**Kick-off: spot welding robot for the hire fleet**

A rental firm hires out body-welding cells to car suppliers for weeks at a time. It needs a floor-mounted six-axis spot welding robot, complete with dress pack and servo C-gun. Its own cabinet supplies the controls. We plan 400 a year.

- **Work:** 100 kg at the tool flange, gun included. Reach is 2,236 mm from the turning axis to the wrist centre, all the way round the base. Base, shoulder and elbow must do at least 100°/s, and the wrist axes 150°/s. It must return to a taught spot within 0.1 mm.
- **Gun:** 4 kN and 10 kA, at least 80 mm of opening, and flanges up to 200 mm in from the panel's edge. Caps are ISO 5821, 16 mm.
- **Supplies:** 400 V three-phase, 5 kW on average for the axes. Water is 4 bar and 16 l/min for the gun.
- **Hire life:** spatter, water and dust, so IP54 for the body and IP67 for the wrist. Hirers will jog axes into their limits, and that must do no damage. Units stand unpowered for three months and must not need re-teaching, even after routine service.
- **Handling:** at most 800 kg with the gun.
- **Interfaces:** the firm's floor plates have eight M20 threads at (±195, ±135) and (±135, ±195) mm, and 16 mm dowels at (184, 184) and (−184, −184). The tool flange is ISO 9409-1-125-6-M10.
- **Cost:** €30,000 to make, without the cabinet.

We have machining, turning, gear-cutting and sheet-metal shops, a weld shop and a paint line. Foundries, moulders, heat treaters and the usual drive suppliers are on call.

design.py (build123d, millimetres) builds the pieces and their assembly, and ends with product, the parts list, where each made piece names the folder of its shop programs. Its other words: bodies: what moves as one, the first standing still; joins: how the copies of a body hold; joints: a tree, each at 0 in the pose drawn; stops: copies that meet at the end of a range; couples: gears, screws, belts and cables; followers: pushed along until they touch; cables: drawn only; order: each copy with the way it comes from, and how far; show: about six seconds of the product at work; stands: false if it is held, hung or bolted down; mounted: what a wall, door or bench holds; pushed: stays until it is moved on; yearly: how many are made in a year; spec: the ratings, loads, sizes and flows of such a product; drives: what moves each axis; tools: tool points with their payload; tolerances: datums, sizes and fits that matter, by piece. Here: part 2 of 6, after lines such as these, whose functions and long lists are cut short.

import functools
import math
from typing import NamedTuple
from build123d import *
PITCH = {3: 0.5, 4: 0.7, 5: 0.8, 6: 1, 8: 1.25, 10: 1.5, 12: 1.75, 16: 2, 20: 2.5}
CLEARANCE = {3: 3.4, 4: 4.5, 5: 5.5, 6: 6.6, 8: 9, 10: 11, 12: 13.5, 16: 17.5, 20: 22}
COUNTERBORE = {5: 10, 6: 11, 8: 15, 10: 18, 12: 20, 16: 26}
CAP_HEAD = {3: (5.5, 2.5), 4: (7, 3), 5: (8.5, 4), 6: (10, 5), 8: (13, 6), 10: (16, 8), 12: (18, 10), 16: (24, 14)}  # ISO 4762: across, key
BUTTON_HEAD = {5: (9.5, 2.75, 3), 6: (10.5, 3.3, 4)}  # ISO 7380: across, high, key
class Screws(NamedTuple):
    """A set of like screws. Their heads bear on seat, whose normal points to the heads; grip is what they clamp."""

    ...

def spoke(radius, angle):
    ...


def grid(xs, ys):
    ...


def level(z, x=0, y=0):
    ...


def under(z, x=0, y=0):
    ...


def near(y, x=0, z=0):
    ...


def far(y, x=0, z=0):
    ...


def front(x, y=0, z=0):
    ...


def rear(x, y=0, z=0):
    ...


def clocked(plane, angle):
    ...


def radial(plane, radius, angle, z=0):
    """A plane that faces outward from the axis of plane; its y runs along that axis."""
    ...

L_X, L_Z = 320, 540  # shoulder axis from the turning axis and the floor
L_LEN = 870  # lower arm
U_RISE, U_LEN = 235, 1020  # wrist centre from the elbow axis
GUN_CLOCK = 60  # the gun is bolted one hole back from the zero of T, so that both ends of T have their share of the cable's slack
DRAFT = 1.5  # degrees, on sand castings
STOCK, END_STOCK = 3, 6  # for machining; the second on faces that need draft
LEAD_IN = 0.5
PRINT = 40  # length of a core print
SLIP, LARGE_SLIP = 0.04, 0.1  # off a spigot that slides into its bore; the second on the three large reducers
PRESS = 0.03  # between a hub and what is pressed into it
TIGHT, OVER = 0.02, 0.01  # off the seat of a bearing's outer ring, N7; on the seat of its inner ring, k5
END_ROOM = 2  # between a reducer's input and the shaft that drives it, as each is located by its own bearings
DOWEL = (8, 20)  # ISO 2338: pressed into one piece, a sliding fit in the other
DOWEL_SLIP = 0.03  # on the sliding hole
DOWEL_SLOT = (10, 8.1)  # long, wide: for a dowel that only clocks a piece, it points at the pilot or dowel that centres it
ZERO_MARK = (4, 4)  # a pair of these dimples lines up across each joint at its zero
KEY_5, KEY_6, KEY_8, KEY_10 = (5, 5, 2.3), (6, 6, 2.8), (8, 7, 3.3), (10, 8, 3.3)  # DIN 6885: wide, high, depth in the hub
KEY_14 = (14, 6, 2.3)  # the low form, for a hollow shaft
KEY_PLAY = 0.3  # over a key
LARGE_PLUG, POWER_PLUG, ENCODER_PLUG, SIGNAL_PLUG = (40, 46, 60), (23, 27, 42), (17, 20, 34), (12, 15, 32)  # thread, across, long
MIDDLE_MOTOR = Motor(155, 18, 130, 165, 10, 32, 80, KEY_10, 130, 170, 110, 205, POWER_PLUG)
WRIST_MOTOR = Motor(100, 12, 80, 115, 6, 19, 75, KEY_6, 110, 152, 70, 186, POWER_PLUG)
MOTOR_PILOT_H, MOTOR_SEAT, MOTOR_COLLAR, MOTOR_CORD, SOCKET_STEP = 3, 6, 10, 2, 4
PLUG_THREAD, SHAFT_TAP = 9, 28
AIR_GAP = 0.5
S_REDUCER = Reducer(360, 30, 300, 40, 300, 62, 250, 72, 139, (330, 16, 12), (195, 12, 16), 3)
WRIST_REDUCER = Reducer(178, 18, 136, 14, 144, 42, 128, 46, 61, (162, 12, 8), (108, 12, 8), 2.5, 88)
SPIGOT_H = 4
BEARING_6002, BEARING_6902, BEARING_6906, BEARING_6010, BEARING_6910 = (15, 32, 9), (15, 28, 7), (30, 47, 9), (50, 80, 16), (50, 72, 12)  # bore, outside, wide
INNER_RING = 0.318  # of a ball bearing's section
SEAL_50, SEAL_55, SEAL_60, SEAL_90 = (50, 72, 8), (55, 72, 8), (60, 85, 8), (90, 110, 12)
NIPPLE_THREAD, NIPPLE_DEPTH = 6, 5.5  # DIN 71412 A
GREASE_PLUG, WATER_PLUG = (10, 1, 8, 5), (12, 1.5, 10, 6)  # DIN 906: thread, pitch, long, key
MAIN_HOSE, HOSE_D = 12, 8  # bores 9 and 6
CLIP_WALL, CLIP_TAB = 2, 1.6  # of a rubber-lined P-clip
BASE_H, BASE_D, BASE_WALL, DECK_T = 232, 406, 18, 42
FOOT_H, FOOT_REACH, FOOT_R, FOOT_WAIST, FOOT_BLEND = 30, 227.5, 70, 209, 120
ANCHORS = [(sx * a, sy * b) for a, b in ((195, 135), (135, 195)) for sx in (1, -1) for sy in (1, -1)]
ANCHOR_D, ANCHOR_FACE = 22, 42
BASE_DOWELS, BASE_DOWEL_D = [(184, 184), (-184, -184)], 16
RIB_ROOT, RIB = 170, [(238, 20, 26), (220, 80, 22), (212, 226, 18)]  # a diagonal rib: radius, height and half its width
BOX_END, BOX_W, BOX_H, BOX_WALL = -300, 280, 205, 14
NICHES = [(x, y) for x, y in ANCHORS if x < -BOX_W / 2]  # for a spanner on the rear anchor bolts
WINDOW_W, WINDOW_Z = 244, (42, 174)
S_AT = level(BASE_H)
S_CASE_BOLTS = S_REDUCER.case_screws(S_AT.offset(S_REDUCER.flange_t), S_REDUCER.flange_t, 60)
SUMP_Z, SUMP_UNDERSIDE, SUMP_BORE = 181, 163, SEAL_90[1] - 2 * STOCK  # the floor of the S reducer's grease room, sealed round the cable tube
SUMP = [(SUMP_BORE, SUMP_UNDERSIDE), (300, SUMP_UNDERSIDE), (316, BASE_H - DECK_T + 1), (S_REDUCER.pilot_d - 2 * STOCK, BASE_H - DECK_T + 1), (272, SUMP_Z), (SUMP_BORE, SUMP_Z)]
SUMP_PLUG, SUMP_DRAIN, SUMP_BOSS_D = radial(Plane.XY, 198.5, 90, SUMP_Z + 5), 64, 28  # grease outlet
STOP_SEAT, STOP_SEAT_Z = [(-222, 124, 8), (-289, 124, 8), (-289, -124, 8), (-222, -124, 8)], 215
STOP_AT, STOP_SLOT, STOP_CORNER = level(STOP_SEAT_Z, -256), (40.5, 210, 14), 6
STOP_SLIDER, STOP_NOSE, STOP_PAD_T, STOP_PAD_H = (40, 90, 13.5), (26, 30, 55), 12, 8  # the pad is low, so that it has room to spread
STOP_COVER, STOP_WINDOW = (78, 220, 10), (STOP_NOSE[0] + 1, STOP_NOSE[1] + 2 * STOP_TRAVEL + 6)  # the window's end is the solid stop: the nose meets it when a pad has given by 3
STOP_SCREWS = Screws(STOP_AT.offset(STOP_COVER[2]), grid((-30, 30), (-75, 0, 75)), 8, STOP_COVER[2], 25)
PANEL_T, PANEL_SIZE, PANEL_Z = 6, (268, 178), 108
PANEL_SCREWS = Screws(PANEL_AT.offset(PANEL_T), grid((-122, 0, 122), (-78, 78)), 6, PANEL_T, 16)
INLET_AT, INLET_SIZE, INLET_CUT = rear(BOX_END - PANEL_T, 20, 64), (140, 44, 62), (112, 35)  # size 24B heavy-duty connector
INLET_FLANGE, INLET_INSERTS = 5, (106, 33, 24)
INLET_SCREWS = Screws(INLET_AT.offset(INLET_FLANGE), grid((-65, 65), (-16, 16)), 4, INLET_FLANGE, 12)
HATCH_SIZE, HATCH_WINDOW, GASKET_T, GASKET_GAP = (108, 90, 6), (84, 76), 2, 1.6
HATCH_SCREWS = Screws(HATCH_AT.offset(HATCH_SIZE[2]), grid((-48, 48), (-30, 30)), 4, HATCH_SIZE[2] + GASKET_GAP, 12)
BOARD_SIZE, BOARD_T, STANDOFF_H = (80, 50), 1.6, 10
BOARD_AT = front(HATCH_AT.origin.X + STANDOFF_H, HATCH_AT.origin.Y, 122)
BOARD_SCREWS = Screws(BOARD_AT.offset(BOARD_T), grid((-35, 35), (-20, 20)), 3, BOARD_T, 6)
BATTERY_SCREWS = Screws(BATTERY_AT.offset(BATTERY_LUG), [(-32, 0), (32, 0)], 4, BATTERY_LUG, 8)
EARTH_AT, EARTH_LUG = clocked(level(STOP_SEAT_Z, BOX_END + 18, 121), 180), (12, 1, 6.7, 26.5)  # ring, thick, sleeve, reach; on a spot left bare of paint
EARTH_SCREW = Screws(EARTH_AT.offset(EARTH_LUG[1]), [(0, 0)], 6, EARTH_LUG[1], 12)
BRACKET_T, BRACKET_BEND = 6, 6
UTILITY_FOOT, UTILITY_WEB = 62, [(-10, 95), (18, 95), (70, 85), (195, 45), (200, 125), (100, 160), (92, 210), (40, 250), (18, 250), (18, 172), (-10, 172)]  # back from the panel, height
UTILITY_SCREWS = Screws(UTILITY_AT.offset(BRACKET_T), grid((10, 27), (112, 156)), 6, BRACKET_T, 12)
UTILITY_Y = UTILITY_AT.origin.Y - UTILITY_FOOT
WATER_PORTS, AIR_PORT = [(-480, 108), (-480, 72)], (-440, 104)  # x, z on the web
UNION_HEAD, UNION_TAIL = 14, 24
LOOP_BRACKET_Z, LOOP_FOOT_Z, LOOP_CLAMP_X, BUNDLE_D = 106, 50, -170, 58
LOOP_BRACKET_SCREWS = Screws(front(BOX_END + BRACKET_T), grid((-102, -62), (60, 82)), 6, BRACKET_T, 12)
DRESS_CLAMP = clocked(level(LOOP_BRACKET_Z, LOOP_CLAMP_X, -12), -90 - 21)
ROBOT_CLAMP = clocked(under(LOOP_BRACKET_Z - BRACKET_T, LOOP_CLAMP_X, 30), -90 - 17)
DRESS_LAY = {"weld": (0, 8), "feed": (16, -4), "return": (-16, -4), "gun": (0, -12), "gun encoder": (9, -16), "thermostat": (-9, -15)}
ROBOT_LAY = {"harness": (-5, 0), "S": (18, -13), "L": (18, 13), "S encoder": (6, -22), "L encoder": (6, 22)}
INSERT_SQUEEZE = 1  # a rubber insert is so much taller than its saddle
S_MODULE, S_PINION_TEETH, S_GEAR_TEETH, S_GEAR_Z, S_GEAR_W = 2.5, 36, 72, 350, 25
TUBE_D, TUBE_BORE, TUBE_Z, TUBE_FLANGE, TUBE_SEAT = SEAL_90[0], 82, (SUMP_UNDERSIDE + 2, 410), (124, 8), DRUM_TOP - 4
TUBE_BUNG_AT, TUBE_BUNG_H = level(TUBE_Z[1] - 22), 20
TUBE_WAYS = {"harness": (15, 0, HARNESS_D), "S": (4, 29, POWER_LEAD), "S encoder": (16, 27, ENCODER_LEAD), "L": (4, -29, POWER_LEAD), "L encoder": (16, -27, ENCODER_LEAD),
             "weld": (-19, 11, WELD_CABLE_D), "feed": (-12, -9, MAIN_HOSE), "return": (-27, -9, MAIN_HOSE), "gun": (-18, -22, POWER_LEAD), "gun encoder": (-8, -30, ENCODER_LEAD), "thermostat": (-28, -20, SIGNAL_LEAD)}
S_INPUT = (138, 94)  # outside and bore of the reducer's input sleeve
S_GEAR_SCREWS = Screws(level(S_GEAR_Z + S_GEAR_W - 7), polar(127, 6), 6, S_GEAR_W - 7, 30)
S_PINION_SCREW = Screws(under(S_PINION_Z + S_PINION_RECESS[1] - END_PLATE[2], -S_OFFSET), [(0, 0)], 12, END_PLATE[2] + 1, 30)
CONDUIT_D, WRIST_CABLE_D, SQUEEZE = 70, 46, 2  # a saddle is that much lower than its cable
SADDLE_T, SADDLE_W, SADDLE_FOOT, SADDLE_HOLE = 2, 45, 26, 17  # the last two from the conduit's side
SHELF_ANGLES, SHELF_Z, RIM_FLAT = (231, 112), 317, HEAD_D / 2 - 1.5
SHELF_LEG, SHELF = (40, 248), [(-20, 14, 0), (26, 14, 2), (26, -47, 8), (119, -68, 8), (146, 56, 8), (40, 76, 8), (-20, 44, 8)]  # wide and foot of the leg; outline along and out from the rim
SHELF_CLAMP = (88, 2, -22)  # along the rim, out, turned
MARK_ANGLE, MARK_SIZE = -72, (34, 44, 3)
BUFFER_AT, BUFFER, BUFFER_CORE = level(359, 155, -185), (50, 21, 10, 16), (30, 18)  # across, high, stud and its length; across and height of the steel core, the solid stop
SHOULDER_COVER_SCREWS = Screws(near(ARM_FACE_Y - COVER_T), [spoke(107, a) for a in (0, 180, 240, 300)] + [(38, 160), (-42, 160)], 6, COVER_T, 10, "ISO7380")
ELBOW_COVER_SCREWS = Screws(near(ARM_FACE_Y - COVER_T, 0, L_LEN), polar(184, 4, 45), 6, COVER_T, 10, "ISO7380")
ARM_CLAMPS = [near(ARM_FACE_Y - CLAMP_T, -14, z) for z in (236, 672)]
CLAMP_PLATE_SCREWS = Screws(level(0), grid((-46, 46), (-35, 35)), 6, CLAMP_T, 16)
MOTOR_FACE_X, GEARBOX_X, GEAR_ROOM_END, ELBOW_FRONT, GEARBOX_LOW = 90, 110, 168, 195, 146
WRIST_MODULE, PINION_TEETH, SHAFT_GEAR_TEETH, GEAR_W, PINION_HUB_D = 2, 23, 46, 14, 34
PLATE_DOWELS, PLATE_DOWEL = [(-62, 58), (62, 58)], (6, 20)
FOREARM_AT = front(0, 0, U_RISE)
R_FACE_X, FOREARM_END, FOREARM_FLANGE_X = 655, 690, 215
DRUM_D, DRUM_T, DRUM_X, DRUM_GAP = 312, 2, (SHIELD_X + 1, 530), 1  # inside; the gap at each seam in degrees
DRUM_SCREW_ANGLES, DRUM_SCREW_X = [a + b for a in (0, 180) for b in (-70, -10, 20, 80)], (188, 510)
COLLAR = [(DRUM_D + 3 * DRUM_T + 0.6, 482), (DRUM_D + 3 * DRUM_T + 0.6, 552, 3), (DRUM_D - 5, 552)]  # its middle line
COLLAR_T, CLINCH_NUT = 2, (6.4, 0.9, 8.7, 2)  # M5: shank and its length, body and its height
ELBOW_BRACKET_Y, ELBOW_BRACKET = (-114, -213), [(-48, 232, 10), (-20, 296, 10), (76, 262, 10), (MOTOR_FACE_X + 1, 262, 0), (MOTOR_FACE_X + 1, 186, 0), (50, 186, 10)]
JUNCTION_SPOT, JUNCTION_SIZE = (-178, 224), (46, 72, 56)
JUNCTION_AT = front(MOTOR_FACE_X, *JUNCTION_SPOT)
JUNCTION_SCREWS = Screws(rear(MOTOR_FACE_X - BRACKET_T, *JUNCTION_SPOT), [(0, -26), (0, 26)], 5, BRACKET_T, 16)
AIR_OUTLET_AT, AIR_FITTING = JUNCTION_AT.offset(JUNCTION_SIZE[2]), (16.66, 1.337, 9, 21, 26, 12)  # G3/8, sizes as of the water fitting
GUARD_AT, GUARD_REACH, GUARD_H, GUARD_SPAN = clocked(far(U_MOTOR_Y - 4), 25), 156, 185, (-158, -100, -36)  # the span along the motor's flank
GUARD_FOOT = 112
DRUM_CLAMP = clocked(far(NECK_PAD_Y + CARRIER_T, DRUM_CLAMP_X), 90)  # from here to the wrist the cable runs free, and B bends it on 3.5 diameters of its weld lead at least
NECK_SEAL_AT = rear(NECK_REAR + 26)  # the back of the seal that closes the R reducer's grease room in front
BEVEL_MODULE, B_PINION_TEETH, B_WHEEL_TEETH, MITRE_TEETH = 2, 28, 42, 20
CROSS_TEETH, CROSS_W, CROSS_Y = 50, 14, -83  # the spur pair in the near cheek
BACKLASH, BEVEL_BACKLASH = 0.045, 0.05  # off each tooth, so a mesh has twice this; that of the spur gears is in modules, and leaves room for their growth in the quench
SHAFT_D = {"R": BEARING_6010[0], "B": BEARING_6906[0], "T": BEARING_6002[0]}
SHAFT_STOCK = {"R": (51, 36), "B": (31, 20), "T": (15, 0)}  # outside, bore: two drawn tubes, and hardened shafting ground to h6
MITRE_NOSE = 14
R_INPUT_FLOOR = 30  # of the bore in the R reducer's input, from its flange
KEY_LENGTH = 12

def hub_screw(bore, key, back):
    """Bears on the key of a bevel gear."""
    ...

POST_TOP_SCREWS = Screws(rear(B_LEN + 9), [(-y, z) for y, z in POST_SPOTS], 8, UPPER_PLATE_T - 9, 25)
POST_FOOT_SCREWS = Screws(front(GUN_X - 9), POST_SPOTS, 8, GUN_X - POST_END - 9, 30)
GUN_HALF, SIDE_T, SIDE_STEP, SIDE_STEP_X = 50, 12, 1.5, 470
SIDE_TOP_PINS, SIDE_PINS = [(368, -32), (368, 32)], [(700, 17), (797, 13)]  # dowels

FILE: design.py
SIDE_TOP_DOWELS = [side(way * (GUN_HALF + SIDE_STEP - 1), *at) for side, way in ((near, -1), (far, 1)) for at in SIDE_TOP_PINS]
SIDE_DOWELS = [side(way * GUN_HALF, *at) for side, way in ((near, -1), (far, 1)) for at in SIDE_PINS]
TRANSFORMER_X, TRANSFORMER_Z, TERMINAL_BOX = (474, 680), (-38, 88), ((448, 610), 70, 146)  # the box: from and to, wide, out to
GUN_CHEEK_T = 20
GUN_CHEEK = [(642, -130, 3), (772, -130, 3), (811, -62, 30), (864, 4, 40), (892, 72, 20), (906, 216, 20), (795, 228, 40), (735, 196, 30), (712, 98, 20), (684, 92, 5), (684, -44, 5), (650, -48, 5)]
GUN_Z = -188  # the electrodes' axis
ACTUATOR_X, ACTUATOR_SIDE, ACTUATOR_FLANGE = 648, 112, 45
ACTUATOR_BODY, ACTUATOR_CAP, GUIDE_D, GUIDE_END, ROD_D = 403, (349, 86), 68, 830, 36
ACTUATOR_SEAMS, SEAM = (382, 803), (1, 0.5)  # where the encoder's cover and the wiper's cap meet the case; wide, deep
HOLDER_X, HOLDER_SIZE = 946, (62, 50, 64)
# The holder is bolted to a flange on the rod, on a pilot, with laminate between them everywhere. Its four screws are tightened to 2 kN, under 15 MPa on the laminate
ROD_FLANGE, ROD_PILOT, ROD_CORNER = (50, 48, 12), (16, 8), 8
ROD_INSULATOR, ROD_BOSS = (52, 50, 3), (24, 8)
ROD_FACE = HOLDER_X - ROD_INSULATOR[2]
SCREW_SLEEVE, SLEEVE_HOLE, SLEEVE_SUNK = (7, 10, 69.7), 10.2, 3  # the sleeves reach so far into the flange, and end 0.3 under the steel washers
LAMINATE_WASHER, HEAVY_WASHER = (SLEEVE_HOLE, 18, 2), (6.4, 17, 3)  # the second is DIN 7349
HOLDER_SEAT_X = HOLDER_X + HOLDER_SIZE[0] + LAMINATE_WASHER[2] + HEAVY_WASHER[2]
HOLDER_SCREWS = Screws(front(HOLDER_SEAT_X, 0, GUN_Z), grid((-16, 16), (-15, 15)), 6, HOLDER_SEAT_X - ROD_FACE + SLEEVE_SUNK, 80)
ACTUATOR_SCREWS = Screws(rear(ACTUATOR_X - 14, 0, GUN_Z), grid((-44, 44), (-44, 44)), 8, 14, 30)
ACTUATOR_MOUNT_X, ACTUATOR_MOUNT_W, ACTUATOR_MOUNT_Z, TONGUE_END = (ACTUATOR_X, 736), 112, (-246, -130), -72
TONGUE_SUNK = 13
TONGUE_BOLTS = Screws(far(GUN_HALF - TONGUE_SUNK), grid((662, 722), (86, 116)), 10, 2 * GUN_HALF - GUN_CHEEK_T - TONGUE_SUNK, 80)
TONGUE_DOWELS = [near(GUN_CHEEK_T - GUN_HALF, 692, z) for z in (-82, -120)]
INSPECTION_AT, INSPECTION_SIZE = near(-ACTUATOR_MOUNT_W / 2, 690, -208), (60, 70, 4)
INSPECTION_SCREWS = Screws(INSPECTION_AT.offset(INSPECTION_SIZE[2]), grid((-14, 14), (-26, 26)), 5, INSPECTION_SIZE[2], 12)
C_ARM_T, C_ARM_HEEL = 40, 760
C_ARM = [(C_ARM_HEEL, 94, 8), (912, 94, 20), (940, 118, 30), (1092, 112, 105), (1088, -98, 4), (1172, -98, 4), (1184, -66, 40), (1226, 0, 60), (1222, 130, 120), (1180, 264, 75), (880, 262, 300), (C_ARM_HEEL, 244, 25)]
C_BOLT_SPOTS, C_BUSH, C_WASHER_T = grid((792, 866), (114, 182)), (16.5, 22, 40), 3  # bore, shank, flange of an insulating bush; its shank is the dowel of cheek and C arm
STEEL_WASHER, NUT_16 = (17, 40, 6), (24, 14.8, 19.6)  # DIN 7349; the bolts are tightened to 60 kN, 70 MPa on a bush's flange
C_BOLTS = Screws(near(-GUN_HALF - C_WASHER_T - STEEL_WASHER[2]), C_BOLT_SPOTS, 16, 2 * (GUN_HALF + C_WASHER_T + STEEL_WASHER[2]), 140)
INSULATOR = [(764, 90, 8), (890, 90, 8), (898, 210, 16), (764, 210, 16)]
TIP_X, FIXED_X = 1078, 1128  # where the caps meet, and the fixed holder's axis
FIXED_HOLDER_D, FIXED_SHANK, FIXED_END, NOSE_Z = 36, (32, 60), -210, -98
FIXED_BLEND = (1, 8)  # from the clamp's mouth, where the shank starts and ends to swell
SLIT, SLIT_SAW, NOSE_SUNK = 2, (80, 1077, -60), 8  # through the throat side of the nose; the saw's diameter, and x and z where it stops
NOSE_SCREWS = Screws(near(NOSE_SUNK - C_ARM_T / 2), [(1100, -85), (1100, -60)], 8, (C_ARM_T + SLIT) / 2 - NOSE_SUNK, 30)
HOSE_HOLE, SLING_HOLE = (FIXED_X, 30, 20), (1174, 134, 12)  # x, z, across
HOSE_CLIP, HOSE_RUN = (HOSE_D, 12, 5), [(935, 224, -4), (1010, 214, -12), (1116, 140, -62)]  # x, z and slope of the hose at each clip
CAP_D, CAP_LENGTH, CAP_TAPER, CAP_GRIP = 16, 20, (12, 10), 8  # ISO 5821, taper 1:10; the shank stays 2 off the cap's floor

# Water goes down a dip tube to the back of each cap, and returns round it
SHANK_SEAT, SHANK_BORE, WATER_WAY, DIP_TUBE, DIP_BEND, DIP_GAP = (16, 10), 8, 10.5, (3.5, 5), 9, 14
GLAND, FEED_ROOM = (9, 5, 10.3, 2), 14  # holds the tube between feed and return: spigot and its length, flange and its height
GLAND_BORE, DIP_FLARE = DIP_TUBE[1] - 0.2, (7, 1)  # the gland squeezes the tube, whose flared end sits behind it
FITTING, MAIN_FITTING = (10, 1, 7, 14, 22, HOSE_D), (16, 1.5, 9, 21, 26, MAIN_HOSE)  # thread, pitch, thread length, across flats, high, tube
MOVING_GLAND_AT, FIXED_GLAND_AT = front(HOLDER_X + 39, 0, GUN_Z), under(-126, FIXED_X)
MOVING_PORTS = [near(-HOLDER_SIZE[1] / 2, HOLDER_X + 28.5, GUN_Z), far(HOLDER_SIZE[1] / 2, HOLDER_X + 44.5, GUN_Z)]  # feed, return
FIXED_PORTS = [far(15.5, FIXED_X, z) for z in (-115, -138)]
PORT_FACE, PORT_END, FIXED_SEAT_AT, SEAT_FACE = 17, 2.5, rear(FIXED_X - 15, 0, GUN_Z), 20
MOVING_SHANK = (TIP_X - CAP_LENGTH - HOLDER_X - HOLDER_SIZE[0], 22)  # long between cap and holder, across
FIXED_SHANK_SIZE = (FIXED_SEAT_AT.origin.X - TIP_X - CAP_LENGTH, 19)

BUS_T, BUS_W, BUS_BEND, BUS_END = 10, 50, 15, 886
BUS_FACE = TRANSFORMER_X[1] + BUS_T / 2
SHUNT_T, SHUNT_R, SHUNT_TURN_X = 10, 38, 838  # a rolling U of foils, as wide as the bars; its turn travels half as far as the rod
SHUNT_FOOT_AT = level(GUN_Z + 40, HOLDER_X + 15)
SHUNT_Z = [SHUNT_FOOT_AT.origin.Z + SHUNT_T / 2 + rise for rise in (0, 2 * SHUNT_R)]  # its moving and its fixed leg
BUS_Z = SHUNT_Z[1] + (SHUNT_T + BUS_T) / 2
MOVING_BUS = [(BUS_FACE, 22), (BUS_FACE, BUS_Z), (BUS_END, BUS_Z)]  # middle lines: x, z
FIXED_BUS = [(BUS_FACE, 34), (BUS_FACE, 96), (C_ARM_HEEL - BUS_T / 2, 96), (C_ARM_HEEL - BUS_T / 2, 176)]
BUS_SCREWS = Screws(front(TRANSFORMER_X[1] + BUS_T), [(0, 8), (0, -12), (0, 46), (0, 66)], 8, BUS_T, 25)
C_BUS_SCREWS = Screws(rear(C_ARM_HEEL - BUS_T), [(0, 140), (0, 162)], 8, BUS_T, 25)
LUG_SIZE, SHUNT_SPOTS = (30, BUS_W, SHUNT_T), [(0, -12), (0, 12)]
SHUNT_TOP_AT = under(BUS_Z - BUS_T / 2, BUS_END - LUG_SIZE[0] / 2)
SHUNT_TOP_SCREWS = Screws(SHUNT_TOP_AT.offset(SHUNT_T), SHUNT_SPOTS, 8, SHUNT_T, 20)
SHUNT_FOOT_SCREWS = Screws(SHUNT_FOOT_AT.offset(SHUNT_T), SHUNT_SPOTS, 8, SHUNT_T, 20)
# The shunt rolls on a track of laminate, which lies on the actuator's guide and keeps the foils off it
TRACK_W, TRACK_END, TRACK_FOOT, TRACK_SUNK = BUS_W + 6, GUIDE_END + 8, 12, 6
TRACK_Z = (GUN_Z + GUIDE_D / 2, SHUNT_FOOT_AT.origin.Z, ACTUATOR_MOUNT_Z[1])  # underside, track, top of the foot
TRACK_SCREWS = Screws(front(ACTUATOR_MOUNT_X[1] + TRACK_FOOT - TRACK_SUNK, 0, -139), [(-16, 0), (16, 0)], 5, TRACK_FOOT - TRACK_SUNK, 16)
MANIFOLD_AT, MANIFOLD_SIZE = level(TERMINAL_BOX[2], 580), (56, 60, 36)
MANIFOLD_SCREWS = Screws(MANIFOLD_AT.offset(MANIFOLD_SIZE[2]), [(-18, 0), (18, 0)], 6, MANIFOLD_SIZE[2], 45)
GALLERY_Y, GALLERY_Z = (-17, 17), 16
MANIFOLD_INLETS, GALLERY_ENDS = ([end(way * MANIFOLD_SIZE[0] / 2, y, GALLERY_Z) for y in GALLERY_Y] for end, way in ((rear, -1), (front, 1)))
MANIFOLD_TOPS = [level(MANIFOLD_SIZE[2], x, y) for x in (-12, 12) for y in GALLERY_Y]
MANIFOLD_PORTS = GALLERY_ENDS + MANIFOLD_TOPS  # in pairs: moving holder, transformer, fixed holder
ROD_START, GUIDE_SEAT, GREASE_PORT, GREASE_PORT_Z = 760, 20, 16, GUN_Z - 12
ACTUATOR_SOCKETS = [far(ACTUATOR_SIDE / 2, 440, GUN_Z), far(ACTUATOR_CAP[1] / 2 + SOCKET_STEP, 376, GUN_Z)]
WELD_SOCKET, GUN_SOCKETS = (40, 46, 70), [level(TERMINAL_BOX[2] + 2, 482)]
THERMOSTAT_SOCKET = far(TERMINAL_BOX[1] / 2 + 2, 520, 122)

# ---------------------------------------------------------------- what follows from the sizes above


def saddle_screws(plane, d, length=8, through=0):
    """through: a plate that they clamp under the saddle."""
    return Screws(plane.offset(SADDLE_T), [(-d / 2 - SADDLE_HOLE, 0), (d / 2 + SADDLE_HOLE, 0)], 6, SADDLE_T + through, length)


def clip_middle(d, wide, screw):
    """Where the cable lies in a P-clip: beside its screw, and above its seat."""
    return d / 2 + CLIP_WALL + screw + 1, d / 2 + CLIP_WALL


def hose_clip(side, x, z, slope):
    """On the C arm's near (-1) or far (1) face, its screw toward the arm's back."""
    beside = Vector(0, 0, 1).rotate(Axis.Y, -slope)
    return Plane(Vector(x, side * C_ARM_T / 2, z) + beside * clip_middle(*HOSE_CLIP)[0], -beside, (0, side, 0))


BUFFER_STUD, BUFFER_HOLE = (BUFFER[2], PITCH[BUFFER[2]], BUFFER[3] + 8), BUFFER[3] + 15
STANDOFFS = Screws(BOARD_AT, BOARD_SCREWS.spots, 3, STANDOFF_H, 0)
PANEL_THREADS, HATCH_THREADS = [INLET_SCREWS, UTILITY_SCREWS, HATCH_SCREWS, LOOP_BRACKET_SCREWS], [BATTERY_SCREWS, STANDOFFS]
LOOP_BEND = [(BOX_END + BRACKET_T / 2, LOOP_FOOT_Z), (BOX_END + BRACKET_T / 2, LOOP_BRACKET_Z - BRACKET_T / 2), (-120, LOOP_BRACKET_Z - BRACKET_T / 2)]
LOOP_SCREWS = [saddle_screws(DRESS_CLAMP, WRIST_CABLE_D), saddle_screws(ROBOT_CLAMP, BUNDLE_D)]
BUNDLES = [(DRESS_CLAMP, WRIST_CABLE_D, DRESS_LAY), (ROBOT_CLAMP, BUNDLE_D, ROBOT_LAY)]
STOP_PAD_AT = [clocked(STOP_AT.offset(-STOP_SLOT[2]), angle) for angle in (0, 180)]
DRUM_CLAMP_SCREWS = saddle_screws(DRUM_CLAMP, WRIST_CABLE_D)
SLEEVE_SEATS = [at.offset(-HOLDER_SCREWS.grip) for at in HOLDER_SCREWS.planes()]
UTILITY_BEND = [(0, BRACKET_T / 2), (UTILITY_FOOT - BRACKET_T / 2, BRACKET_T / 2), (UTILITY_FOOT - BRACKET_T / 2, 210)]
UNIONS = [near(UTILITY_Y, *at) for at in (*WATER_PORTS, AIR_PORT)]
SHELF_BEND = [(BRACKET_T / 2, SHELF_LEG[1]), (BRACKET_T / 2, SHELF_Z - BRACKET_T / 2), (32, SHELF_Z - BRACKET_T / 2)]
SHELF_SCREWS = Screws(front(BRACKET_T), [(0, 258), (0, 280)], 6, BRACKET_T, 16)
SHELF_CLAMP_AT = clocked(level(SHELF_Z, SHELF_CLAMP[1], SHELF_CLAMP[0]), -SHELF_CLAMP[2])
SHELF_AT = [Plane(Rot(0, 0, angle) * Pos(RIM_FLAT, 0, 0)) for angle in SHELF_ANGLES]
MARK_AT = radial(Plane.XY, RIM_FLAT, MARK_ANGLE, 262)
MARK_SCREWS = Screws(MARK_AT.offset(MARK_SIZE[2]), [(0, -12), (0, 12)], 5, MARK_SIZE[2], 10, "ISO7380")
RIM_SCREWS = [*(SHELF_SCREWS.on(at) for at in SHELF_AT), MARK_SCREWS]
HEAD_CLAMPS = [Plane(at.location * SHELF_CLAMP_AT.location) for at in SHELF_AT]
ARM_FACE_SCREWS = [SHOULDER_COVER_SCREWS, ELBOW_COVER_SCREWS, *(CLAMP_PLATE_SCREWS.on(at) for at in ARM_CLAMPS)]
PLATE_DOWEL_PLANES = [front(GEARBOX_X, y, U_RISE + z) for y, z in PLATE_DOWELS]
PINION_SET_SCREW = Screws(front(WRIST_MOTOR.shaft / 2 + WRIST_MOTOR.key[2] - KEY_PLAY + 5, 0, GEAR_W + 7), [(0, 0)], 5, 0, 5, "ISO4026")
R_SEAT_D = BEARING_6010[1] - TIGHT
SEAL_55_X = ELBOW_FRONT + 1
DRUM_SCREWS = [Screws(radial(FOREARM_AT, DRUM_D / 2 + DRUM_T, a, DRUM_SCREW_X[0]), [(0, 0)], 5, DRUM_T, 10, "ISO7380") for a in DRUM_SCREW_ANGLES]
COLLAR_SCREWS = [Screws(radial(FOREARM_AT, (COLLAR[0][0] + COLLAR_T) / 2, a, DRUM_SCREW_X[1]), [(0, 0)], 5, COLLAR_T + 0.3, 6, "ISO7380") for a in DRUM_SCREW_ANGLES]
ELBOW_BRACKET_BEND = [(MOTOR_FACE_X - BRACKET_T / 2, ELBOW_BRACKET_Y[0]), (MOTOR_FACE_X - BRACKET_T / 2, ELBOW_BRACKET_Y[1] + BRACKET_T / 2), (-60, ELBOW_BRACKET_Y[1] + BRACKET_T / 2)]
GUARD_BEND, GUARD_NOTCH = [(GUARD_FOOT, BRACKET_T / 2), (GUARD_REACH - BRACKET_T / 2, BRACKET_T / 2), (GUARD_REACH - BRACKET_T / 2, GUARD_H)], 110
SHORT_KEY_Z = (MITRE_NOSE + 7.5, CROSS_W / 2 - CROSS_Y)
POST_THREADS = [screws._replace(spots=[(x, 0) for x, _ in screws.spots[::2]]) for screws in (POST_TOP_SCREWS, POST_FOOT_SCREWS)]
HOSE_CLIPS = [hose_clip(side, *at) for side in (-1, 1) for at in HOSE_RUN]
HOSE_CLIP_SCREWS = [Screws(at.offset(CLIP_TAB), [(0, 0)], HOSE_CLIP[2], CLIP_TAB, 10, "ISO7380") for at in HOSE_CLIPS]
ZERO_MARKS = {  # each just above the surface, in its piece's coordinates; that of the base faces the notch of the plate
    "Base": [radial(Plane.XY, 199, MARK_ANGLE, 220)],
    "Turning head": [radial(near(0, L_X, L_Z), 171.5, -30, 38)],
    "Lower arm": [radial(near(0), 173, -30, 76), radial(near(0, 0, L_LEN), 136, 180, 92)],
    "Elbow housing": [radial(near(0), 133.5, 180, 52)],
    "Forearm": [radial(Plane.XY, 96.5, 270, 632)],
    "Wrist neck": [radial(front(0), 80.5, 270, -300), far(50.5, -120)],
    "Wrist body": [radial(far(0), 96.5, 180, 68), radial(front(0), 84, 270, 176)],
    "Tool flange": [radial(Plane.XY, 80.5, 270 + GUN_CLOCK, 194)],
}


# ---------------------------------------------------------------- features


def cut(*shapes):
    add([solid for shape in shapes for solid in (shape if isinstance(shape, list) else [shape])], mode=Mode.SUBTRACT)


def rod(plane, d, start, end):
    return Solid.make_cylinder(d / 2, abs(end - start), plane.offset(min(start, end)))


def drilled(plane, d, depth):
    """A blind hole that ends in the drill's point."""
    return turned(plane, [(0, 0), (d, 0), (d, -depth), (0, -depth - 0.3 * d)])


def seat(plane, d, depth, above=1):
    """A bore into the face plane, with a lead-in at its mouth."""
    return turned(plane, [(0, -depth), (d, -depth), (d, -LEAD_IN), (d + 2 * LEAD_IN, 0), (d + 2 * LEAD_IN, above), (0, above)])


def block(plane, x, y, z):
    return Solid.make_box(x[1] - x[0], y[1] - y[0], z[1] - z[0], Plane(plane.from_local_coords((x[0], y[0], z[0])), plane.x_dir, plane.z_dir))


def span(size, middle=0):
    return middle - size / 2, middle + size / 2


def clearance(screws, sunk=0):
    holes = [rod(plane, CLEARANCE[screws.d], 1, -screws.grip - 1) for plane in screws.planes()]
    return holes + [rod(plane, COUNTERBORE[screws.d], 0, sunk) for plane in screws.planes() if sunk]


def tapped(screws, through=0):
    return [rod(plane, screws.d, 1 - screws.grip, -screws.grip - through - 1 if through else -screws.floor) for plane in screws.planes()]


def keyway(plane, d, key, start, end):
    return block(plane, (0, d / 2 + key[2]), span(key[0]), (start, end))


def groove(plane, circlip):
    """For a circlip that bears on plane."""
    d, _, floor, wide, _ = circlip
    return plane.location * make_ring(*sorted((floor, 2 * d - floor)), wide).solid()


def dowel_grips(planes):
    """The tight holes, behind each plane."""
    return [rod(plane, DOWEL[0] - PRESS, -DOWEL[1] / 2 - 2, 2) for plane in planes]


def dowel_holes(planes, depth=DOWEL[1] / 2 + 2):
    """The sliding holes, in front of each plane."""
    return [rod(plane, DOWEL[0] + DOWEL_SLIP, -2, depth) for plane in planes]


def dowel_slots(planes, depth=DOWEL[1] / 2 + 2):
    """The slots, in front of each plane and along its x."""
    with BuildPart() as slots:
        with BuildSketch(*planes):
            SlotOverall(*DOWEL_SLOT)
        extrude(amount=depth)
    return list(slots.solids())


def zero_marks(piece):
    return [drilled(plane, *ZERO_MARK) for plane in ZERO_MARKS[piece]]

def rounded(corners):
    """A polygon of (x, y) corners; a third number rounds that corner."""
    with BuildSketch() as outline:
        Polygon(*[corner[:2] for corner in corners], align=None)
        for x, y, *radius in corners:
            if radius and radius[0]:
                fillet(outline.vertices().sort_by_distance((x, y, 0))[0], radius[0])
    face = outline.face()
    return face if face.normal_at().Z > 0 else -face


def belt(circles):
    """The outline of a belt that runs anticlockwise round (x, y, radius) circles; a negative radius is a hollow."""
    runs, edges = [], []
    for (x0, y0, r0), (x1, y1, r1) in zip(circles, circles[1:] + circles[:1]):
        way = math.atan2(y1 - y0, x1 - x0) + math.asin((r0 - r1) / math.hypot(x1 - x0, y1 - y0))
        out = Vector(math.sin(way), -math.cos(way))
        runs.append((Vector(x0, y0) + out * r0, Vector(x1, y1) + out * r1))
    for (start, end), (onward, _) in zip(runs, runs[1:] + runs[:1]):
        edges += [Edge.make_line(start, end), Edge.make_tangent_arc(end, end - start, onward)]
    return Face(Wire(edges))


def turned(plane, profile):
    """A body of revolution about the normal of plane, from (diameter, height) corners."""
    with BuildPart() as body:
        revolve(Plane(plane.origin, plane.x_dir, -plane.y_dir) * rounded([(d / 2, *rest) for d, *rest in profile]), Axis(plane.origin, plane.z_dir))
    return body.part.solid()


def drafted(plane, circles, height, edge=0, draft=DRAFT):
    """A cast block on plane: the belt outline, drawn in with its height, with its top edge rounded."""
    inset = abs(height) * math.tan(math.radians(draft))
    with BuildPart() as body:
        loft([plane * belt(circles), plane.offset(height) * belt([(x, y, r - inset) for x, y, r in circles])], ruled=True)
        if edge:
            fillet(body.faces().sort_by(Axis(plane.origin, plane.z_dir * height))[-1].edges(), edge)
    return body.part.solid()


def boss(plane, d, start, end, draft=5):
    return turned(plane, [(0, start), (d + 2 * abs(end - start) * math.tan(math.radians(draft)), start), (d, end), (0, end)])


def ridge(plane, pull, draft=DRAFT, reach=500):
    """All that lies above a low ridge whose crest runs in plane, along the parting: the draft of a face that stands along the pull."""
    side, fall = Plane(plane.origin, pull, Vector(pull).cross(plane.z_dir)), reach * math.tan(math.radians(draft))
    roof = side.offset(-reach) * rounded([(-reach, -fall), (0, 0), (reach, -fall), (reach, reach), (-reach, reach)])
    return Solid.extrude(roof, side.z_dir * 2 * reach)


def bent(middle, t, radius, across):
    """Sheet bent along a middle line of (x, z) corners, between two values of y; a third number is a corner's own inside radius."""
    corners = [Vector(x, z) for x, z, *_ in middle]
    normals = [(b - a).normalized().cross(Vector(0, 0, -1)) for a, b in zip(corners, corners[1:])]
    sides = []
    for side in (1, -1):
        sides.append([])
        for corner, given, before, after in zip(corners, middle, normals[:1] + normals, normals + normals[-1:]):
            turn, inside = before.cross(after).Z, (*given, radius)[2]
            point = corner + (before + after) * (side * t / 2 / (1 + before.dot(after)))
            sides[-1].append((point.X, point.Y, 0 if abs(turn) < 1e-6 else inside + t * (turn * side < 0)))
    return Solid.extrude(near(across[1]) * rounded(sides[0] + sides[1][::-1]), (0, across[0] - across[1], 0))


def flank(module, teeth, backlash, radius):
    """Half the angle that a 20 degree involute tooth takes up at this radius."""
    pitch, pressure = module * teeth / 2, math.radians(20)
    roll = math.acos(min(pitch * math.cos(pressure) / radius, 1))
    return (math.pi * module / 2 - backlash) / (2 * pitch) + math.tan(pressure) - pressure - math.tan(roll) + roll


def tip_d(module, teeth):
    return module * (teeth + 2)


def spur(module, teeth):
    """The outline of a spur gear with a tooth on +x."""
    tip, root, step = tip_d(module, teeth) / 2, module * (teeth / 2 - 1.25), 360 / teeth
    radii = [root + 0.22 * module, (root + tip) / 2, tip]
    half = [math.degrees(flank(module, teeth, BACKLASH * module, r)) for r in radii]
    edges = []
    for k in range(teeth):
        rise, fall = ([spoke(r, k * step + side * a) for r, a in zip(radii, half)] for side in (-1, 1))
        arcs = [rise, (rise[2], spoke(tip, k * step), fall[2]), fall[::-1], (fall[0], spoke(root, (k + 0.5) * step), spoke(radii[0], (k + 1) * step - half[0]))]
        edges += [Edge.make_three_point_arc(*arc) for arc in arcs]
    return Face(Wire(edges))


# ---------------------------------------------------------------- standard parts


@functools.cache
def make_screw(standard, d, length):
    with BuildPart() as screw:
        shank = [(0, -length), (d - 1.2, -length), (d, 0.6 - length), (d, 0)]
        if standard == "ISO4762":
            (across, key), high = CAP_HEAD[d], d
            add(turned(Plane.XY, shank + [(across, 0), (across, 0.9 * d), (across - 0.2 * d, d), (0, d)]))
        elif standard == "ISO7380":
            across, high, key = BUTTON_HEAD[d]
            add(turned(Plane.XY, shank + [(across, 0), (across, 0.4 * high), (0.45 * across, high), (0, high)]))
        else:
            high, key = 0, d / 2
            add(turned(Plane.XY, shank + [(0, 0)]))
        with BuildSketch(level(high)):
            RegularPolygon(key / 2, 6, major_radius=False)
        extrude(amount=-0.5 * d, mode=Mode.SUBTRACT)
    return screw.part


def make_ring(bore, outside, wide):
    with BuildPart() as ring:
        with BuildSketch():
            Circle(outside / 2)
            Circle(bore / 2, mode=Mode.SUBTRACT)
        extrude(amount=wide)
    return ring.part


def make_inner_ring(bore, outside, wide):
    return make_ring(bore, bore + INNER_RING * (outside - bore), wide)


def make_outer_ring(bore, outside, wide):
    """With the balls and cage."""
    return make_ring(bore + INNER_RING * (outside - bore) + 0.1, outside, wide)


def make_needle_bearing(bore, outside, wide):
    return make_ring(bore + SLIP, outside, wide)


def make_wave_washer(bore, across, thick, high):
    wave, angles = (high - thick) / 2, range(0, 360, 10)
    rims = [Edge.make_spline([(*spoke(d / 2, a), wave + wave * math.cos(math.radians(3 * a))) for a in angles], periodic=True) for d in (bore, across)]
    with BuildPart() as washer:
        extrude(Face.make_surface_from_curves(*rims), thick, dir=(0, 0, 1))
    return washer.part


def make_lip_seal(bore, outside, wide):
    with BuildPart() as seal:
        add(turned(Plane.XY, [(bore + 3, 0), (outside, 0), (outside, wide), (outside - 5, wide), (outside - 5, 2.5), (bore + 7, 2.5), (bore + 7, wide - 1), (bore + 2, wide - 1), (bore, wide - 3)]))
    return seal.part


def make_circlip(d, thick, floor, _, wide):
    """As it sits in its groove, on a shaft or in a bore; it thins toward its gap. Without its lugs."""
    way = 1 if floor < d else -1
    with BuildPart() as ring:
        with BuildSketch():
            Circle(floor / 2, mode=Mode.ADD if way < 0 else Mode.PRIVATE)
            with Locations((0, way * 0.2 * wide)):
                Circle(floor / 2 + way * 0.8 * wide, mode=Mode.ADD if way > 0 else Mode.SUBTRACT)
            if way > 0:
                Circle(floor / 2, mode=Mode.SUBTRACT)
            Rectangle(0.2 * d, d, align=(Align.CENTER, Align.MAX), mode=Mode.SUBTRACT)
        extrude(amount=thick)
    return ring.part


def make_p_clip(d, wide, screw):
    beside, above = clip_middle(d, wide, screw)
    with BuildPart() as clip:
        add([block(Plane.XY, (-wide / 2, beside), span(wide), (0, CLIP_TAB)), rod(far(0, beside, above + 0.05), d + 2 * CLIP_WALL, *span(wide))])
        cut(rod(far(0, beside, above), d, -wide, wide), rod(Plane.XY, CLEARANCE[screw], 0, CLIP_TAB))
    return clip.part


def make_o_ring(bore, cord):
    with BuildPart() as ring:
        Torus((bore + cord) / 2, cord / 2)
    return ring.part


def make_dowel(d, length):
    with BuildPart() as pin:
        Cylinder(d / 2, length, align=(Align.CENTER, Align.CENTER, Align.MIN))
        chamfer(pin.edges().filter_by(GeomType.CIRCLE), min(d / 10, 1))
    return pin.part


def keyseat(plane, d, z, size=KEY_5, length=KEY_LENGTH):
    """The room of a round-ended key in a shaft of diameter d, on the +x side of plane."""
    wide, high, hub = size
    with BuildPart() as key:
        with BuildSketch(radial(plane, d / 2 + hub - KEY_PLAY, 0, z)):
            SlotOverall(length, wide, rotation=90)
        extrude(amount=-high)
    return key.part.solid()


def make_key(size=KEY_5, length=KEY_LENGTH):
    with BuildPart() as key:
        add(keyseat(Plane.XY, 0, 0, size, length))
    return key.part


def make_hexagon(across, high, bore):
    with BuildPart() as nut:
        with BuildSketch():
            RegularPolygon(across / 2, 6, major_radius=False)
            Circle(bore / 2, mode=Mode.SUBTRACT)
        extrude(amount=high)
    return nut.part


def make_clinch_nut():
    shank, long, body, high = CLINCH_NUT
    with BuildPart() as nut:
        add(turned(Plane.XY, [(5, -long), (shank, -long), (shank, 0), (body, 0), (body, high), (5, high)]))
    return nut.part


def make_standoff():
    with BuildPart() as standoff:
        add(make_hexagon(5.5, STANDOFF_H, 3))
        add(rod(Plane.XY, 3, -HATCH_SIZE[2], 2))
    return standoff.part


def make_grease_nipple():
    with BuildPart() as nipple:
        add(turned(Plane.XY, [(0, -NIPPLE_DEPTH), (NIPPLE_THREAD, -NIPPLE_DEPTH), (NIPPLE_THREAD, 3), (4.5, 6), (6.5, 8), (4, 10.5), (0, 10.5)]))
        add(make_hexagon(7, 3, 2))
    return nipple.part


def make_fitting(thread, pitch, length, across, high, tube):
    with BuildPart() as fitting:
        add(make_hexagon(across, high / 3, thread))
        add(turned(Plane.XY, [(tube - 2, -length), (thread, -length), (thread, 0), (across - 1, 0), (across - 1, high), (tube, high), (tube, 6), (tube - 2, 6)]))
    return fitting.part


def make_union(thread, across, tube):
    with BuildPart() as union:
        add(make_hexagon(across, UNION_HEAD / 2, thread))
        add(turned(Plane.XY, [(tube, -UNION_TAIL), (thread, -UNION_TAIL), (thread, 0), (across - 2, 0), (across - 2, UNION_HEAD), (tube, UNION_HEAD), (tube, -3), (tube - 2, -3), (tube - 2, -7), (tube, -7)]))
    return union.part


def make_screw_plug(thread, pitch, length, key):
    with BuildPart() as plug:
        add(turned(Plane.XY, [(0, -length), (thread - pitch, -length), (thread, pitch / 2 - length), (thread, 0), (0, 0)]))
        with BuildSketch():
            RegularPolygon(key / 2, 6, major_radius=False)
        extrude(amount=-length / 2, mode=Mode.SUBTRACT)
    return plug.part


def plugged_hole(plane, plug, depth):
    """The thread of a plug or fitting, and its tap drill on to that depth."""
    thread, pitch, length, *_ = plug
    return [rod(plane, thread, -length - 2 * pitch, 1), rod(plane, thread - pitch, -depth, 0)]


def make_lock_nut():
    across, high, overall = NUT_16
    with BuildPart() as nut:
        add(make_hexagon(across, high, C_BOLTS.d))
        add(turned(Plane.XY, [(C_BOLTS.d, high), (22.6, high), (22.6, overall - 1.7), (19.2, overall), (C_BOLTS.d, overall)]))
    return nut.part


def make_earth_lug():
    ring, thick, sleeve, reach = EARTH_LUG
    with BuildPart() as lug:
        with BuildSketch():
            Circle(ring / 2)
            Rectangle(reach / 2 + 1, sleeve - 2, align=(Align.MIN, Align.CENTER))
            Circle(3.2, mode=Mode.SUBTRACT)
        extrude(amount=thick)
        add(rod(front(0, 0, sleeve / 2 + 0.1), sleeve, reach / 2, reach))
    return lug.part


def make_junction_box():
    with BuildPart() as box:
        add(make_case(JUNCTION_SIZE, JUNCTION_SCREWS.within(JUNCTION_AT)))
        cut(plugged_hole(level(JUNCTION_SIZE[2]), AIR_FITTING, 20))
    return box.part


def make_grommet(size, t, ways):
    """Closes on the cables that pass it; ways: their x, y and diameter."""
    hole, across = size
    with BuildPart() as grommet:
        add(turned(Plane.XY, [(0, -4), (hole - 2, -4), (hole + 4, -1), (hole + 4, 0), (hole, 0), (hole, t), (across, t), (across, t + 3, 1), (0, t + 3)]))
        cut([rod(level(0, x, y), d, -4, t + 3) for x, y, d in ways])
    return grommet.part


def make_tube_bung():
    with BuildPart() as bung:
        add(rod(Plane.XY, TUBE_BORE, 0, TUBE_BUNG_H))
        cut([rod(level(0, x, y), d, 0, TUBE_BUNG_H) for x, y, d in TUBE_WAYS.values()])
    return bung.part


def make_clamp_insert(clamp, d, lay):
    """Fills a saddle, and closes on each line of a bundle."""
    middle, up = d / 2 - SQUEEZE, clamp.z_dir.Z
    with BuildPart() as insert:
        with BuildSketch(near(0)):
            with Locations((0, middle + INSERT_SQUEEZE)):
                Circle(d / 2)
            Rectangle(d, middle + INSERT_SQUEEZE, align=(Align.CENTER, Align.MIN))
            Rectangle(d, d, align=(Align.CENTER, Align.MAX), mode=Mode.SUBTRACT)
            for name, (left, above) in lay.items():
                with Locations((-up * left, middle + up * above)):
                    Circle(TUBE_WAYS[name][2] / 2, mode=Mode.SUBTRACT)
        extrude(amount=SADDLE_W / 2, both=True)
    return insert.part


def make_robot_inlet():
    with BuildPart() as inlet:
        add(make_case(INLET_SIZE, INLET_SCREWS.within(INLET_AT), INLET_FLANGE))
        add(block(Plane.XY, span(INLET_INSERTS[0]), span(INLET_INSERTS[1]), (-INLET_INSERTS[2], 0)))
    return inlet.part


def make_buffer():
    (across, high, stud, length), (core, low) = BUFFER, BUFFER_CORE
    with BuildPart() as buffer:
        add(turned(Plane.XY, [(0, -length), (stud, -length), (stud, 0), (across, 0), (across - 4, high, 3), (core, high), (core, low), (0, low)]))
    return buffer.part


def make_case(size, screws=None, foot=0):
    """A bought box that stands on z = 0; screws go into it, or through a foot of that thickness."""
    with BuildPart() as case:
        with BuildSketch():
            RectangleRounded(*size[:2], 5)
        extrude(amount=size[2])
        fillet(case.faces().sort_by(Axis.Z)[-1].edges(), 3)
        if foot:
            with BuildSketch():
                RectangleRounded(*(max(wide, 2 * abs(at) + 10) for wide, at in zip(size, screws.spots[0])), 4)
            extrude(amount=foot)
            cut(clearance(screws), [rod(plane, CAP_HEAD[screws.d][0] + 3, 0, size[2]) for plane in screws.planes()])
        elif screws:
            cut(tapped(screws))
    return case.part


def make_plug(thread, across, length):
    with BuildPart() as plug:
        add(turned(Plane.XY, [(thread, 0), (across, 0), (across, 0.45 * length), (thread, 0.5 * length), (thread, 0.85 * length), (0.7 * thread, length), (0, length), (0, PLUG_THREAD + 1), (thread, PLUG_THREAD + 1)]))
    return plug.part


# ---------------------------------------------------------------- servo motors inside


def motor_outline(motor):
    """The square frame, its corners cut back for the screws."""
    half, flat = motor.side / 2, motor.pcd * math.sqrt(0.5) - CAP_HEAD[motor.screw][0] * 0.9 - motor.side / 2
    return rounded([(sx * a, sy * b, 3) for sx, sy, first in ((1, 1, 1), (-1, 1, 0), (-1, -1, 1), (1, -1, 0)) for a, b in ((half, flat), (flat, half))[:: 1 if first else -1]])


def socket(plane, plug, depth):
    return turned(plane, [(0, -depth), (plug[1], -depth), (plug[1], 0), (plug[0], 0), (plug[0], PLUG_THREAD), (0, PLUG_THREAD)])


def make_motor_frame(motor):
    with BuildPart() as frame:
        with BuildSketch():
            RectangleRounded(motor.side, motor.side, 8)
        extrude(amount=motor.flange)
        extrude(motor_outline(motor), motor.stator_end)
        add(rod(Plane.XY, motor.pilot - SLIP, -MOTOR_PILOT_H, 0))
        cut(turned(Plane.XY, [(motor.pilot - SLIP, -1), (motor.pilot + 2.8 * MOTOR_CORD, -1), (motor.pilot + 2.8 * MOTOR_CORD, 0.8 * MOTOR_CORD), (motor.pilot - SLIP, 0.8 * MOTOR_CORD)]))
        cut(rod(Plane.XY, 0.84 * motor.side, motor.flange, motor.stator_end - 8), rod(Plane.XY, motor.shaft + 8.1, -MOTOR_PILOT_H, motor.stator_end))
        cut(clearance(motor.screws(Plane.XY, 0)))
    return frame.part


def make_motor_stator(motor):
    with BuildPart() as stator:
        add(rod(Plane.XY, 0.84 * motor.side, motor.flange, motor.stator_end - 8))
        cut(rod(Plane.XY, 0.5 * motor.side + 2 * AIR_GAP, 0, motor.stator_end))
    return stator.part


def make_motor_rotor(motor):
    """Shaft with its key, magnet core, brake disc and encoder disc."""
    shaft, journal, core, disc = motor.shaft - SLIP / 2, motor.shaft + 8, 0.5 * motor.side, 0.66 * motor.side
    a, b, brake, code = motor.flange + AIR_GAP, motor.stator_end - 8 - AIR_GAP, motor.stator_end + 6, motor.brake_end + 10
    with BuildPart() as rotor:
        add(turned(Plane.XY, [(0, -motor.shaft_length), (shaft - 2, -motor.shaft_length), (shaft, 1 - motor.shaft_length), (shaft, -MOTOR_COLLAR), (journal, -MOTOR_COLLAR), (journal, a), (core, a), (core, b), (journal, b),
                              (journal, brake), (disc, brake), (disc, brake + 6), (14, brake + 6), (14, code), (44, code), (44, code + 2), (0, code + 2)]))
        add(block(Plane.XY, (0, motor.shaft / 2 + motor.key[2] - KEY_PLAY), span(motor.key[0] - SLIP), (2 - motor.shaft_length, -MOTOR_COLLAR - 4)))
        if motor is MIDDLE_MOTOR:
            cut(rod(Plane.XY, S_PINION_SCREW.d, -motor.shaft_length, SHAFT_TAP - motor.shaft_length))
    return rotor.part


def make_motor_brake(motor):
    with BuildPart() as brake:
        extrude(level(motor.stator_end) * motor_outline(motor), motor.brake_end - motor.stator_end)
        chamfer(brake.faces().sort_by(Axis.Z)[-1].edges(), 2)
        add(socket(motor.sockets()[0], motor.plug, 2 * SOCKET_STEP))
        cut(rod(level(motor.stator_end), 0.66 * motor.side + 4, 0, 12 + AIR_GAP), rod(Plane.XY, 16, 0, motor.brake_end))
    return brake.part


def make_motor_encoder(motor):
    with BuildPart() as encoder:
        add(turned(Plane.XY, [(0, motor.brake_end), (motor.encoder_d, motor.brake_end), (motor.encoder_d - 2, motor.encoder_end, 6), (0, motor.encoder_end)]))
        add(socket(motor.sockets()[1], ENCODER_PLUG, 2 * SOCKET_STEP))
        cut(rod(level(motor.brake_end), 48, 0, 14))
    return encoder.part


# ---------------------------------------------------------------- cycloidal reducers and bevel sets


def reducer_waist(unit, gap):
    """Where the case's pin ring lies between the carrier's two main bearings."""
    third = (unit.pilot_h + unit.body_z) / 3
    return [(unit.out_d + 2 * gap, third - unit.pilot_h + gap), (unit.out_d - 8 + 2 * gap, third - unit.pilot_h + gap), (unit.out_d - 8 + 2 * gap, unit.body_z - third - gap), (unit.out_d + 2 * gap, unit.body_z - third - gap)]


def make_reducer_case(unit, holes):
    pilot, groove, body = unit.pilot_d - unit.slip, unit.pilot_d + 2.7 * unit.cord, unit.body_d - unit.slip
    with BuildPart() as case:
        add(turned(Plane.XY, [(unit.out_d + 0.1, -unit.pilot_h), *reducer_waist(unit, 0.05), (unit.out_d + 0.1, unit.body_z), (body - 2, unit.body_z), (body, unit.body_z - 1), (body, unit.flange_t), (unit.flange_d, unit.flange_t),
                              (unit.flange_d, 0), (groove, 0), (groove, 0.8 * unit.cord), (pilot, 0.8 * unit.cord), (pilot, 1 - unit.pilot_h), (pilot - 2, -unit.pilot_h)]))
        cut(holes)
    return case.part


def make_reducer_output(unit, holes):
    """The carrier with its cranks and discs."""
    nose = [(unit.spigot - SLIP, unit.out_z), (unit.spigot - SLIP, unit.out_z + SPIGOT_H), (unit.bore, unit.out_z + SPIGOT_H)] if unit.spigot else [(unit.bore, unit.out_z)]
    with BuildPart() as carrier:
        add(turned(Plane.XY, [(unit.bore, -unit.pilot_h), (unit.out_d, -unit.pilot_h), *reducer_waist(unit, 0), (unit.out_d, unit.body_z), (unit.out_d - unit.slip, unit.body_z), (unit.out_d - unit.slip, unit.out_z - 1), (unit.out_d - 2, unit.out_z), *nose]))
        cut(rod(Plane.XY, unit.bore + 6.1, 1.95, 10.05), holes)
    return carrier.part


def reducer_input(unit, start, end):
    return turned(Plane.XY, [(0, start), (unit.bore - 0.1, start), (unit.bore - 0.1, 2), (unit.bore + 6, 2), (unit.bore + 6, 10), (unit.bore - 0.1, 10), (unit.bore - 0.1, end), (0, end)])


def make_s_input():
    with BuildPart() as sleeve:
        add(reducer_input(S_REDUCER, -S_REDUCER.pilot_h, S_GEAR_Z - BASE_H))
        add(rod(Plane.XY, S_INPUT[1] + 8 - SLIP, 0, S_GEAR_Z - BASE_H + SPIGOT_H))
        cut(rod(Plane.XY, S_INPUT[1], -S_REDUCER.pilot_h, S_GEAR_Z), tapped(S_GEAR_SCREWS.within(S_AT)))
    return sleeve.part


def make_input_gear(unit, motor, gap):
    """The sleeve that takes the shaft of a motor which stands gap behind the flange."""
    with BuildPart() as gear:
        add(reducer_input(unit, MOTOR_COLLAR + END_ROOM - gap, unit.body_z - 20))
        cut(rod(Plane.XY, motor.shaft, -gap, motor.shaft_length + 2 - gap), keyway(Plane.XY, motor.shaft, motor.key, -gap, motor.shaft_length - gap))
    return gear.part


def make_r_input():
    """Its ground nose runs in the neck's seal."""
    unit, end, track, nose = WRIST_REDUCER, R_INPUT_FLOOR, SEAL_60[0], U_LEN + NECK_SEAL_AT.origin.X + 2 - R_FACE_X
    with BuildPart() as sleeve:
        add([reducer_input(unit, -unit.pilot_h, unit.out_z), turned(Plane.XY, [(0, 0), (track, 0), (track, nose - 2), (track - 1.5, nose), (0, nose)])])
        cut(rod(Plane.XY, SHAFT_D["R"] + SLIP, -unit.pilot_h, end), rod(Plane.XY, SHAFT_STOCK["R"][1], 0, nose), keyway(Plane.XY, SHAFT_D["R"], KEY_14, -unit.pilot_h, end))
    return sleeve.part


def make_stub_input(unit, start, end, d, key, tip):
    """An input with a keyed stub for a bevel gear."""
    root = end if tip > end else start
    with BuildPart() as shaft:
        add([reducer_input(unit, start, end), rod(Plane.XY, d + OVER, root, tip)])
        add(block(Plane.XY, (0, d / 2 + key[2] - KEY_PLAY), span(key[0] - SLIP), sorted((root, tip))))
    return shaft.part


def make_bevel(teeth, mate, face, back, hub, bore, key, set_screw=True):
    """A straight bevel gear with its apex at the origin and its back at z = back."""
    cone, reach, m = math.atan2(teeth, mate), BEVEL_MODULE * math.hypot(teeth, mate) / 2, BEVEL_MODULE
    virtual, small = teeth / math.cos(cone), 1 - face / reach

    def heel(up):
        return reach * math.sin(cone) + up * m * math.cos(cone), reach * math.cos(cone) - up * m * math.sin(cone)

    def section(z):
        side = [(heel(up)[0] * z / heel(up)[1], math.degrees(flank(m, virtual, BEVEL_BACKLASH, m * (virtual / 2 + up))) / math.cos(cone)) for up in (-1.25, -0.4, 0.4, 1.1)]
        tooth = [(r, -a) for r, a in side] + side[::-1]
        return level(z) * Face(Wire.make_polygon([spoke(r, 360 * k / teeth + a) for k in range(teeth) for r, a in tooth]))

    (tip_r, tip_z), (root_r, root_z) = heel(1), heel(-1.6)
    with BuildPart() as gear:
        loft([section(small * tip_z - 1), section(root_z + 1)], ruled=True)
        add(turned(Plane.XY, [(0, small * root_z), (2 * small * root_r, small * root_z), (2 * small * tip_r, small * tip_z), (2 * tip_r, tip_z), (2 * root_r, root_z), (0, root_z)]), mode=Mode.INTERSECT)
        add(rod(Plane.XY, hub, root_z - 1, back))
        cut(rod(Plane.XY, bore + OVER - PRESS, 0, back), keyway(Plane.XY, bore, key, 0, back))
        if set_screw:
            cut(rod(hub_screw(bore, key, back).seat, 4, -4, hub))
    return gear.part


# ---------------------------------------------------------------- base


@functools.cache
def base_skin():
    lobe, waist = FOOT_REACH - FOOT_R, FOOT_WAIST + FOOT_BLEND
    quarter = [(waist, 0, -FOOT_BLEND), (FOOT_REACH - 34, 135, 34), (lobe + 4, lobe + 4, FOOT_R - 4.5), (135, FOOT_REACH - 34, 34)]
    feet = [(*tuple(Vector(x, y).rotate(Axis.Z, a))[:2], r) for a in range(0, 360, 90) for x, y, r in quarter]
    box = [(x, y, 14) for x, y in ((-100, BOX_W / 2 - 8), (BOX_END + 6, BOX_W / 2 - 8), (BOX_END + 6, 8 - BOX_W / 2), (-100, 8 - BOX_W / 2))]
    with BuildPart() as skin:
        add(drafted(level(-STOCK), feet, FOOT_H + STOCK, 6))
        add(boss(Plane.XY, BASE_D - 10, -STOCK, BASE_H + STOCK, 1.2))
        add(drafted(level(-STOCK), box, BOX_H + STOCK, 8, 1.1))
        add(drafted(level(BOX_H - 5), STOP_SEAT, STOP_SEAT_Z + STOCK - BOX_H + 5))
        for angle in range(45, 360, 90):
            loft([Rot(0, 0, angle) * level(z) * belt([(radius - wide, 0, wide), (RIB_ROOT, 0, wide)]) for radius, z, wide in RIB], ruled=True)
        cut([boss(level(FOOT_H, *spot), ANCHOR_FACE, 1, -2, 20) for spot in ANCHORS], [boss(level(FOOT_H, *spot), ANCHOR_FACE + 2, BOX_H, 0, DRAFT) for spot in NICHES])
        split(bisect_by=front(BOX_END))
    return skin.part


@functools.cache
def base_room():
    inside, pilot = BASE_D - 2 * BASE_WALL, S_REDUCER.pilot_d - 2 * STOCK
    with BuildPart() as room:
        add(turned(Plane.XY, [(0, -STOCK - PRINT), (inside - 4, -STOCK - PRINT), (inside, -STOCK), (inside - 10, BASE_H - DECK_T, 12), (pilot, BASE_H - DECK_T), (pilot, BASE_H + STOCK), (pilot - 4, BASE_H + PRINT), (0, BASE_H + PRINT)]))
        with BuildSketch(rear(-100, 0, PANEL_Z)):
            RectangleRounded(BOX_W - 2 * BOX_WALL, BOX_H - 2 * BOX_WALL - 12, 12)
        extrude(amount=-BOX_END - 100 - 24)
        with BuildSketch(rear(-100, 0, PANEL_Z)):
            RectangleRounded(WINDOW_W, WINDOW_Z[1] - WINDOW_Z[0], 8)
        extrude(amount=-BOX_END - 100 + PRINT)
        cut([rod(level(0, *spot), ANCHOR_FACE + 2 * BOX_WALL + 8, 0, BOX_H) for spot in NICHES])
        cut(turned(Plane.XY, SUMP), rod(SUMP_PLUG, SUMP_BOSS_D, 14 - SUMP_DRAIN, 0))
    return room.part


def stop_slot():
    return STOP_AT.offset(-STOP_SLOT[2]) * rounded([(sx * STOP_SLOT[0] / 2, sy * STOP_SLOT[1] / 2, STOP_CORNER) for sx, sy in ((1, 1), (-1, 1), (-1, -1), (1, -1))])


def make_base():
    with BuildPart() as base:
        add(base_skin())
        cut(base_room())
        add(block(Plane.XY, span(2 * BASE_D), span(2 * BASE_D), (0, BASE_H)), mode=Mode.INTERSECT)
        cut(seat(S_AT, S_REDUCER.pilot_d, S_REDUCER.pilot_h + 1), seat(level(SUMP_Z), SEAL_90[1], SEAL_90[2]), tapped(S_CASE_BOLTS, DECK_T + 6), tapped(PANEL_SCREWS), tapped(EARTH_SCREW))
        cut(plugged_hole(SUMP_PLUG, GREASE_PLUG, SUMP_DRAIN), zero_marks("Base"))
        cut(block(STOP_AT, span(STOP_COVER[0] + 20), span(BOX_W), (0, STOCK)), tapped(STOP_SCREWS))
        extrude(stop_slot(), STOP_SLOT[2], mode=Mode.SUBTRACT)
        cut([rod(level(0, x, y), d, 0, FOOT_H + 1) for spots, d in ((ANCHORS, ANCHOR_D), (BASE_DOWELS, BASE_DOWEL_D)) for x, y in spots])
    return base.part


def make_stop_slider():
    with BuildPart() as slider:
        for wide, long, high in (STOP_SLIDER, STOP_NOSE):
            add(block(Plane.XY, span(wide), span(long), (0, high)))
    return slider.part


def make_stop_pad():
    """Fills one end of the slot."""
    half, end = STOP_SLOT[0] / 2, STOP_SLOT[1] / 2
    with BuildPart() as pad:
        extrude(rounded([(-half, end - STOP_PAD_T), (half, end - STOP_PAD_T), (half, end, STOP_CORNER), (-half, end, STOP_CORNER)]), STOP_PAD_H)
    return pad.part
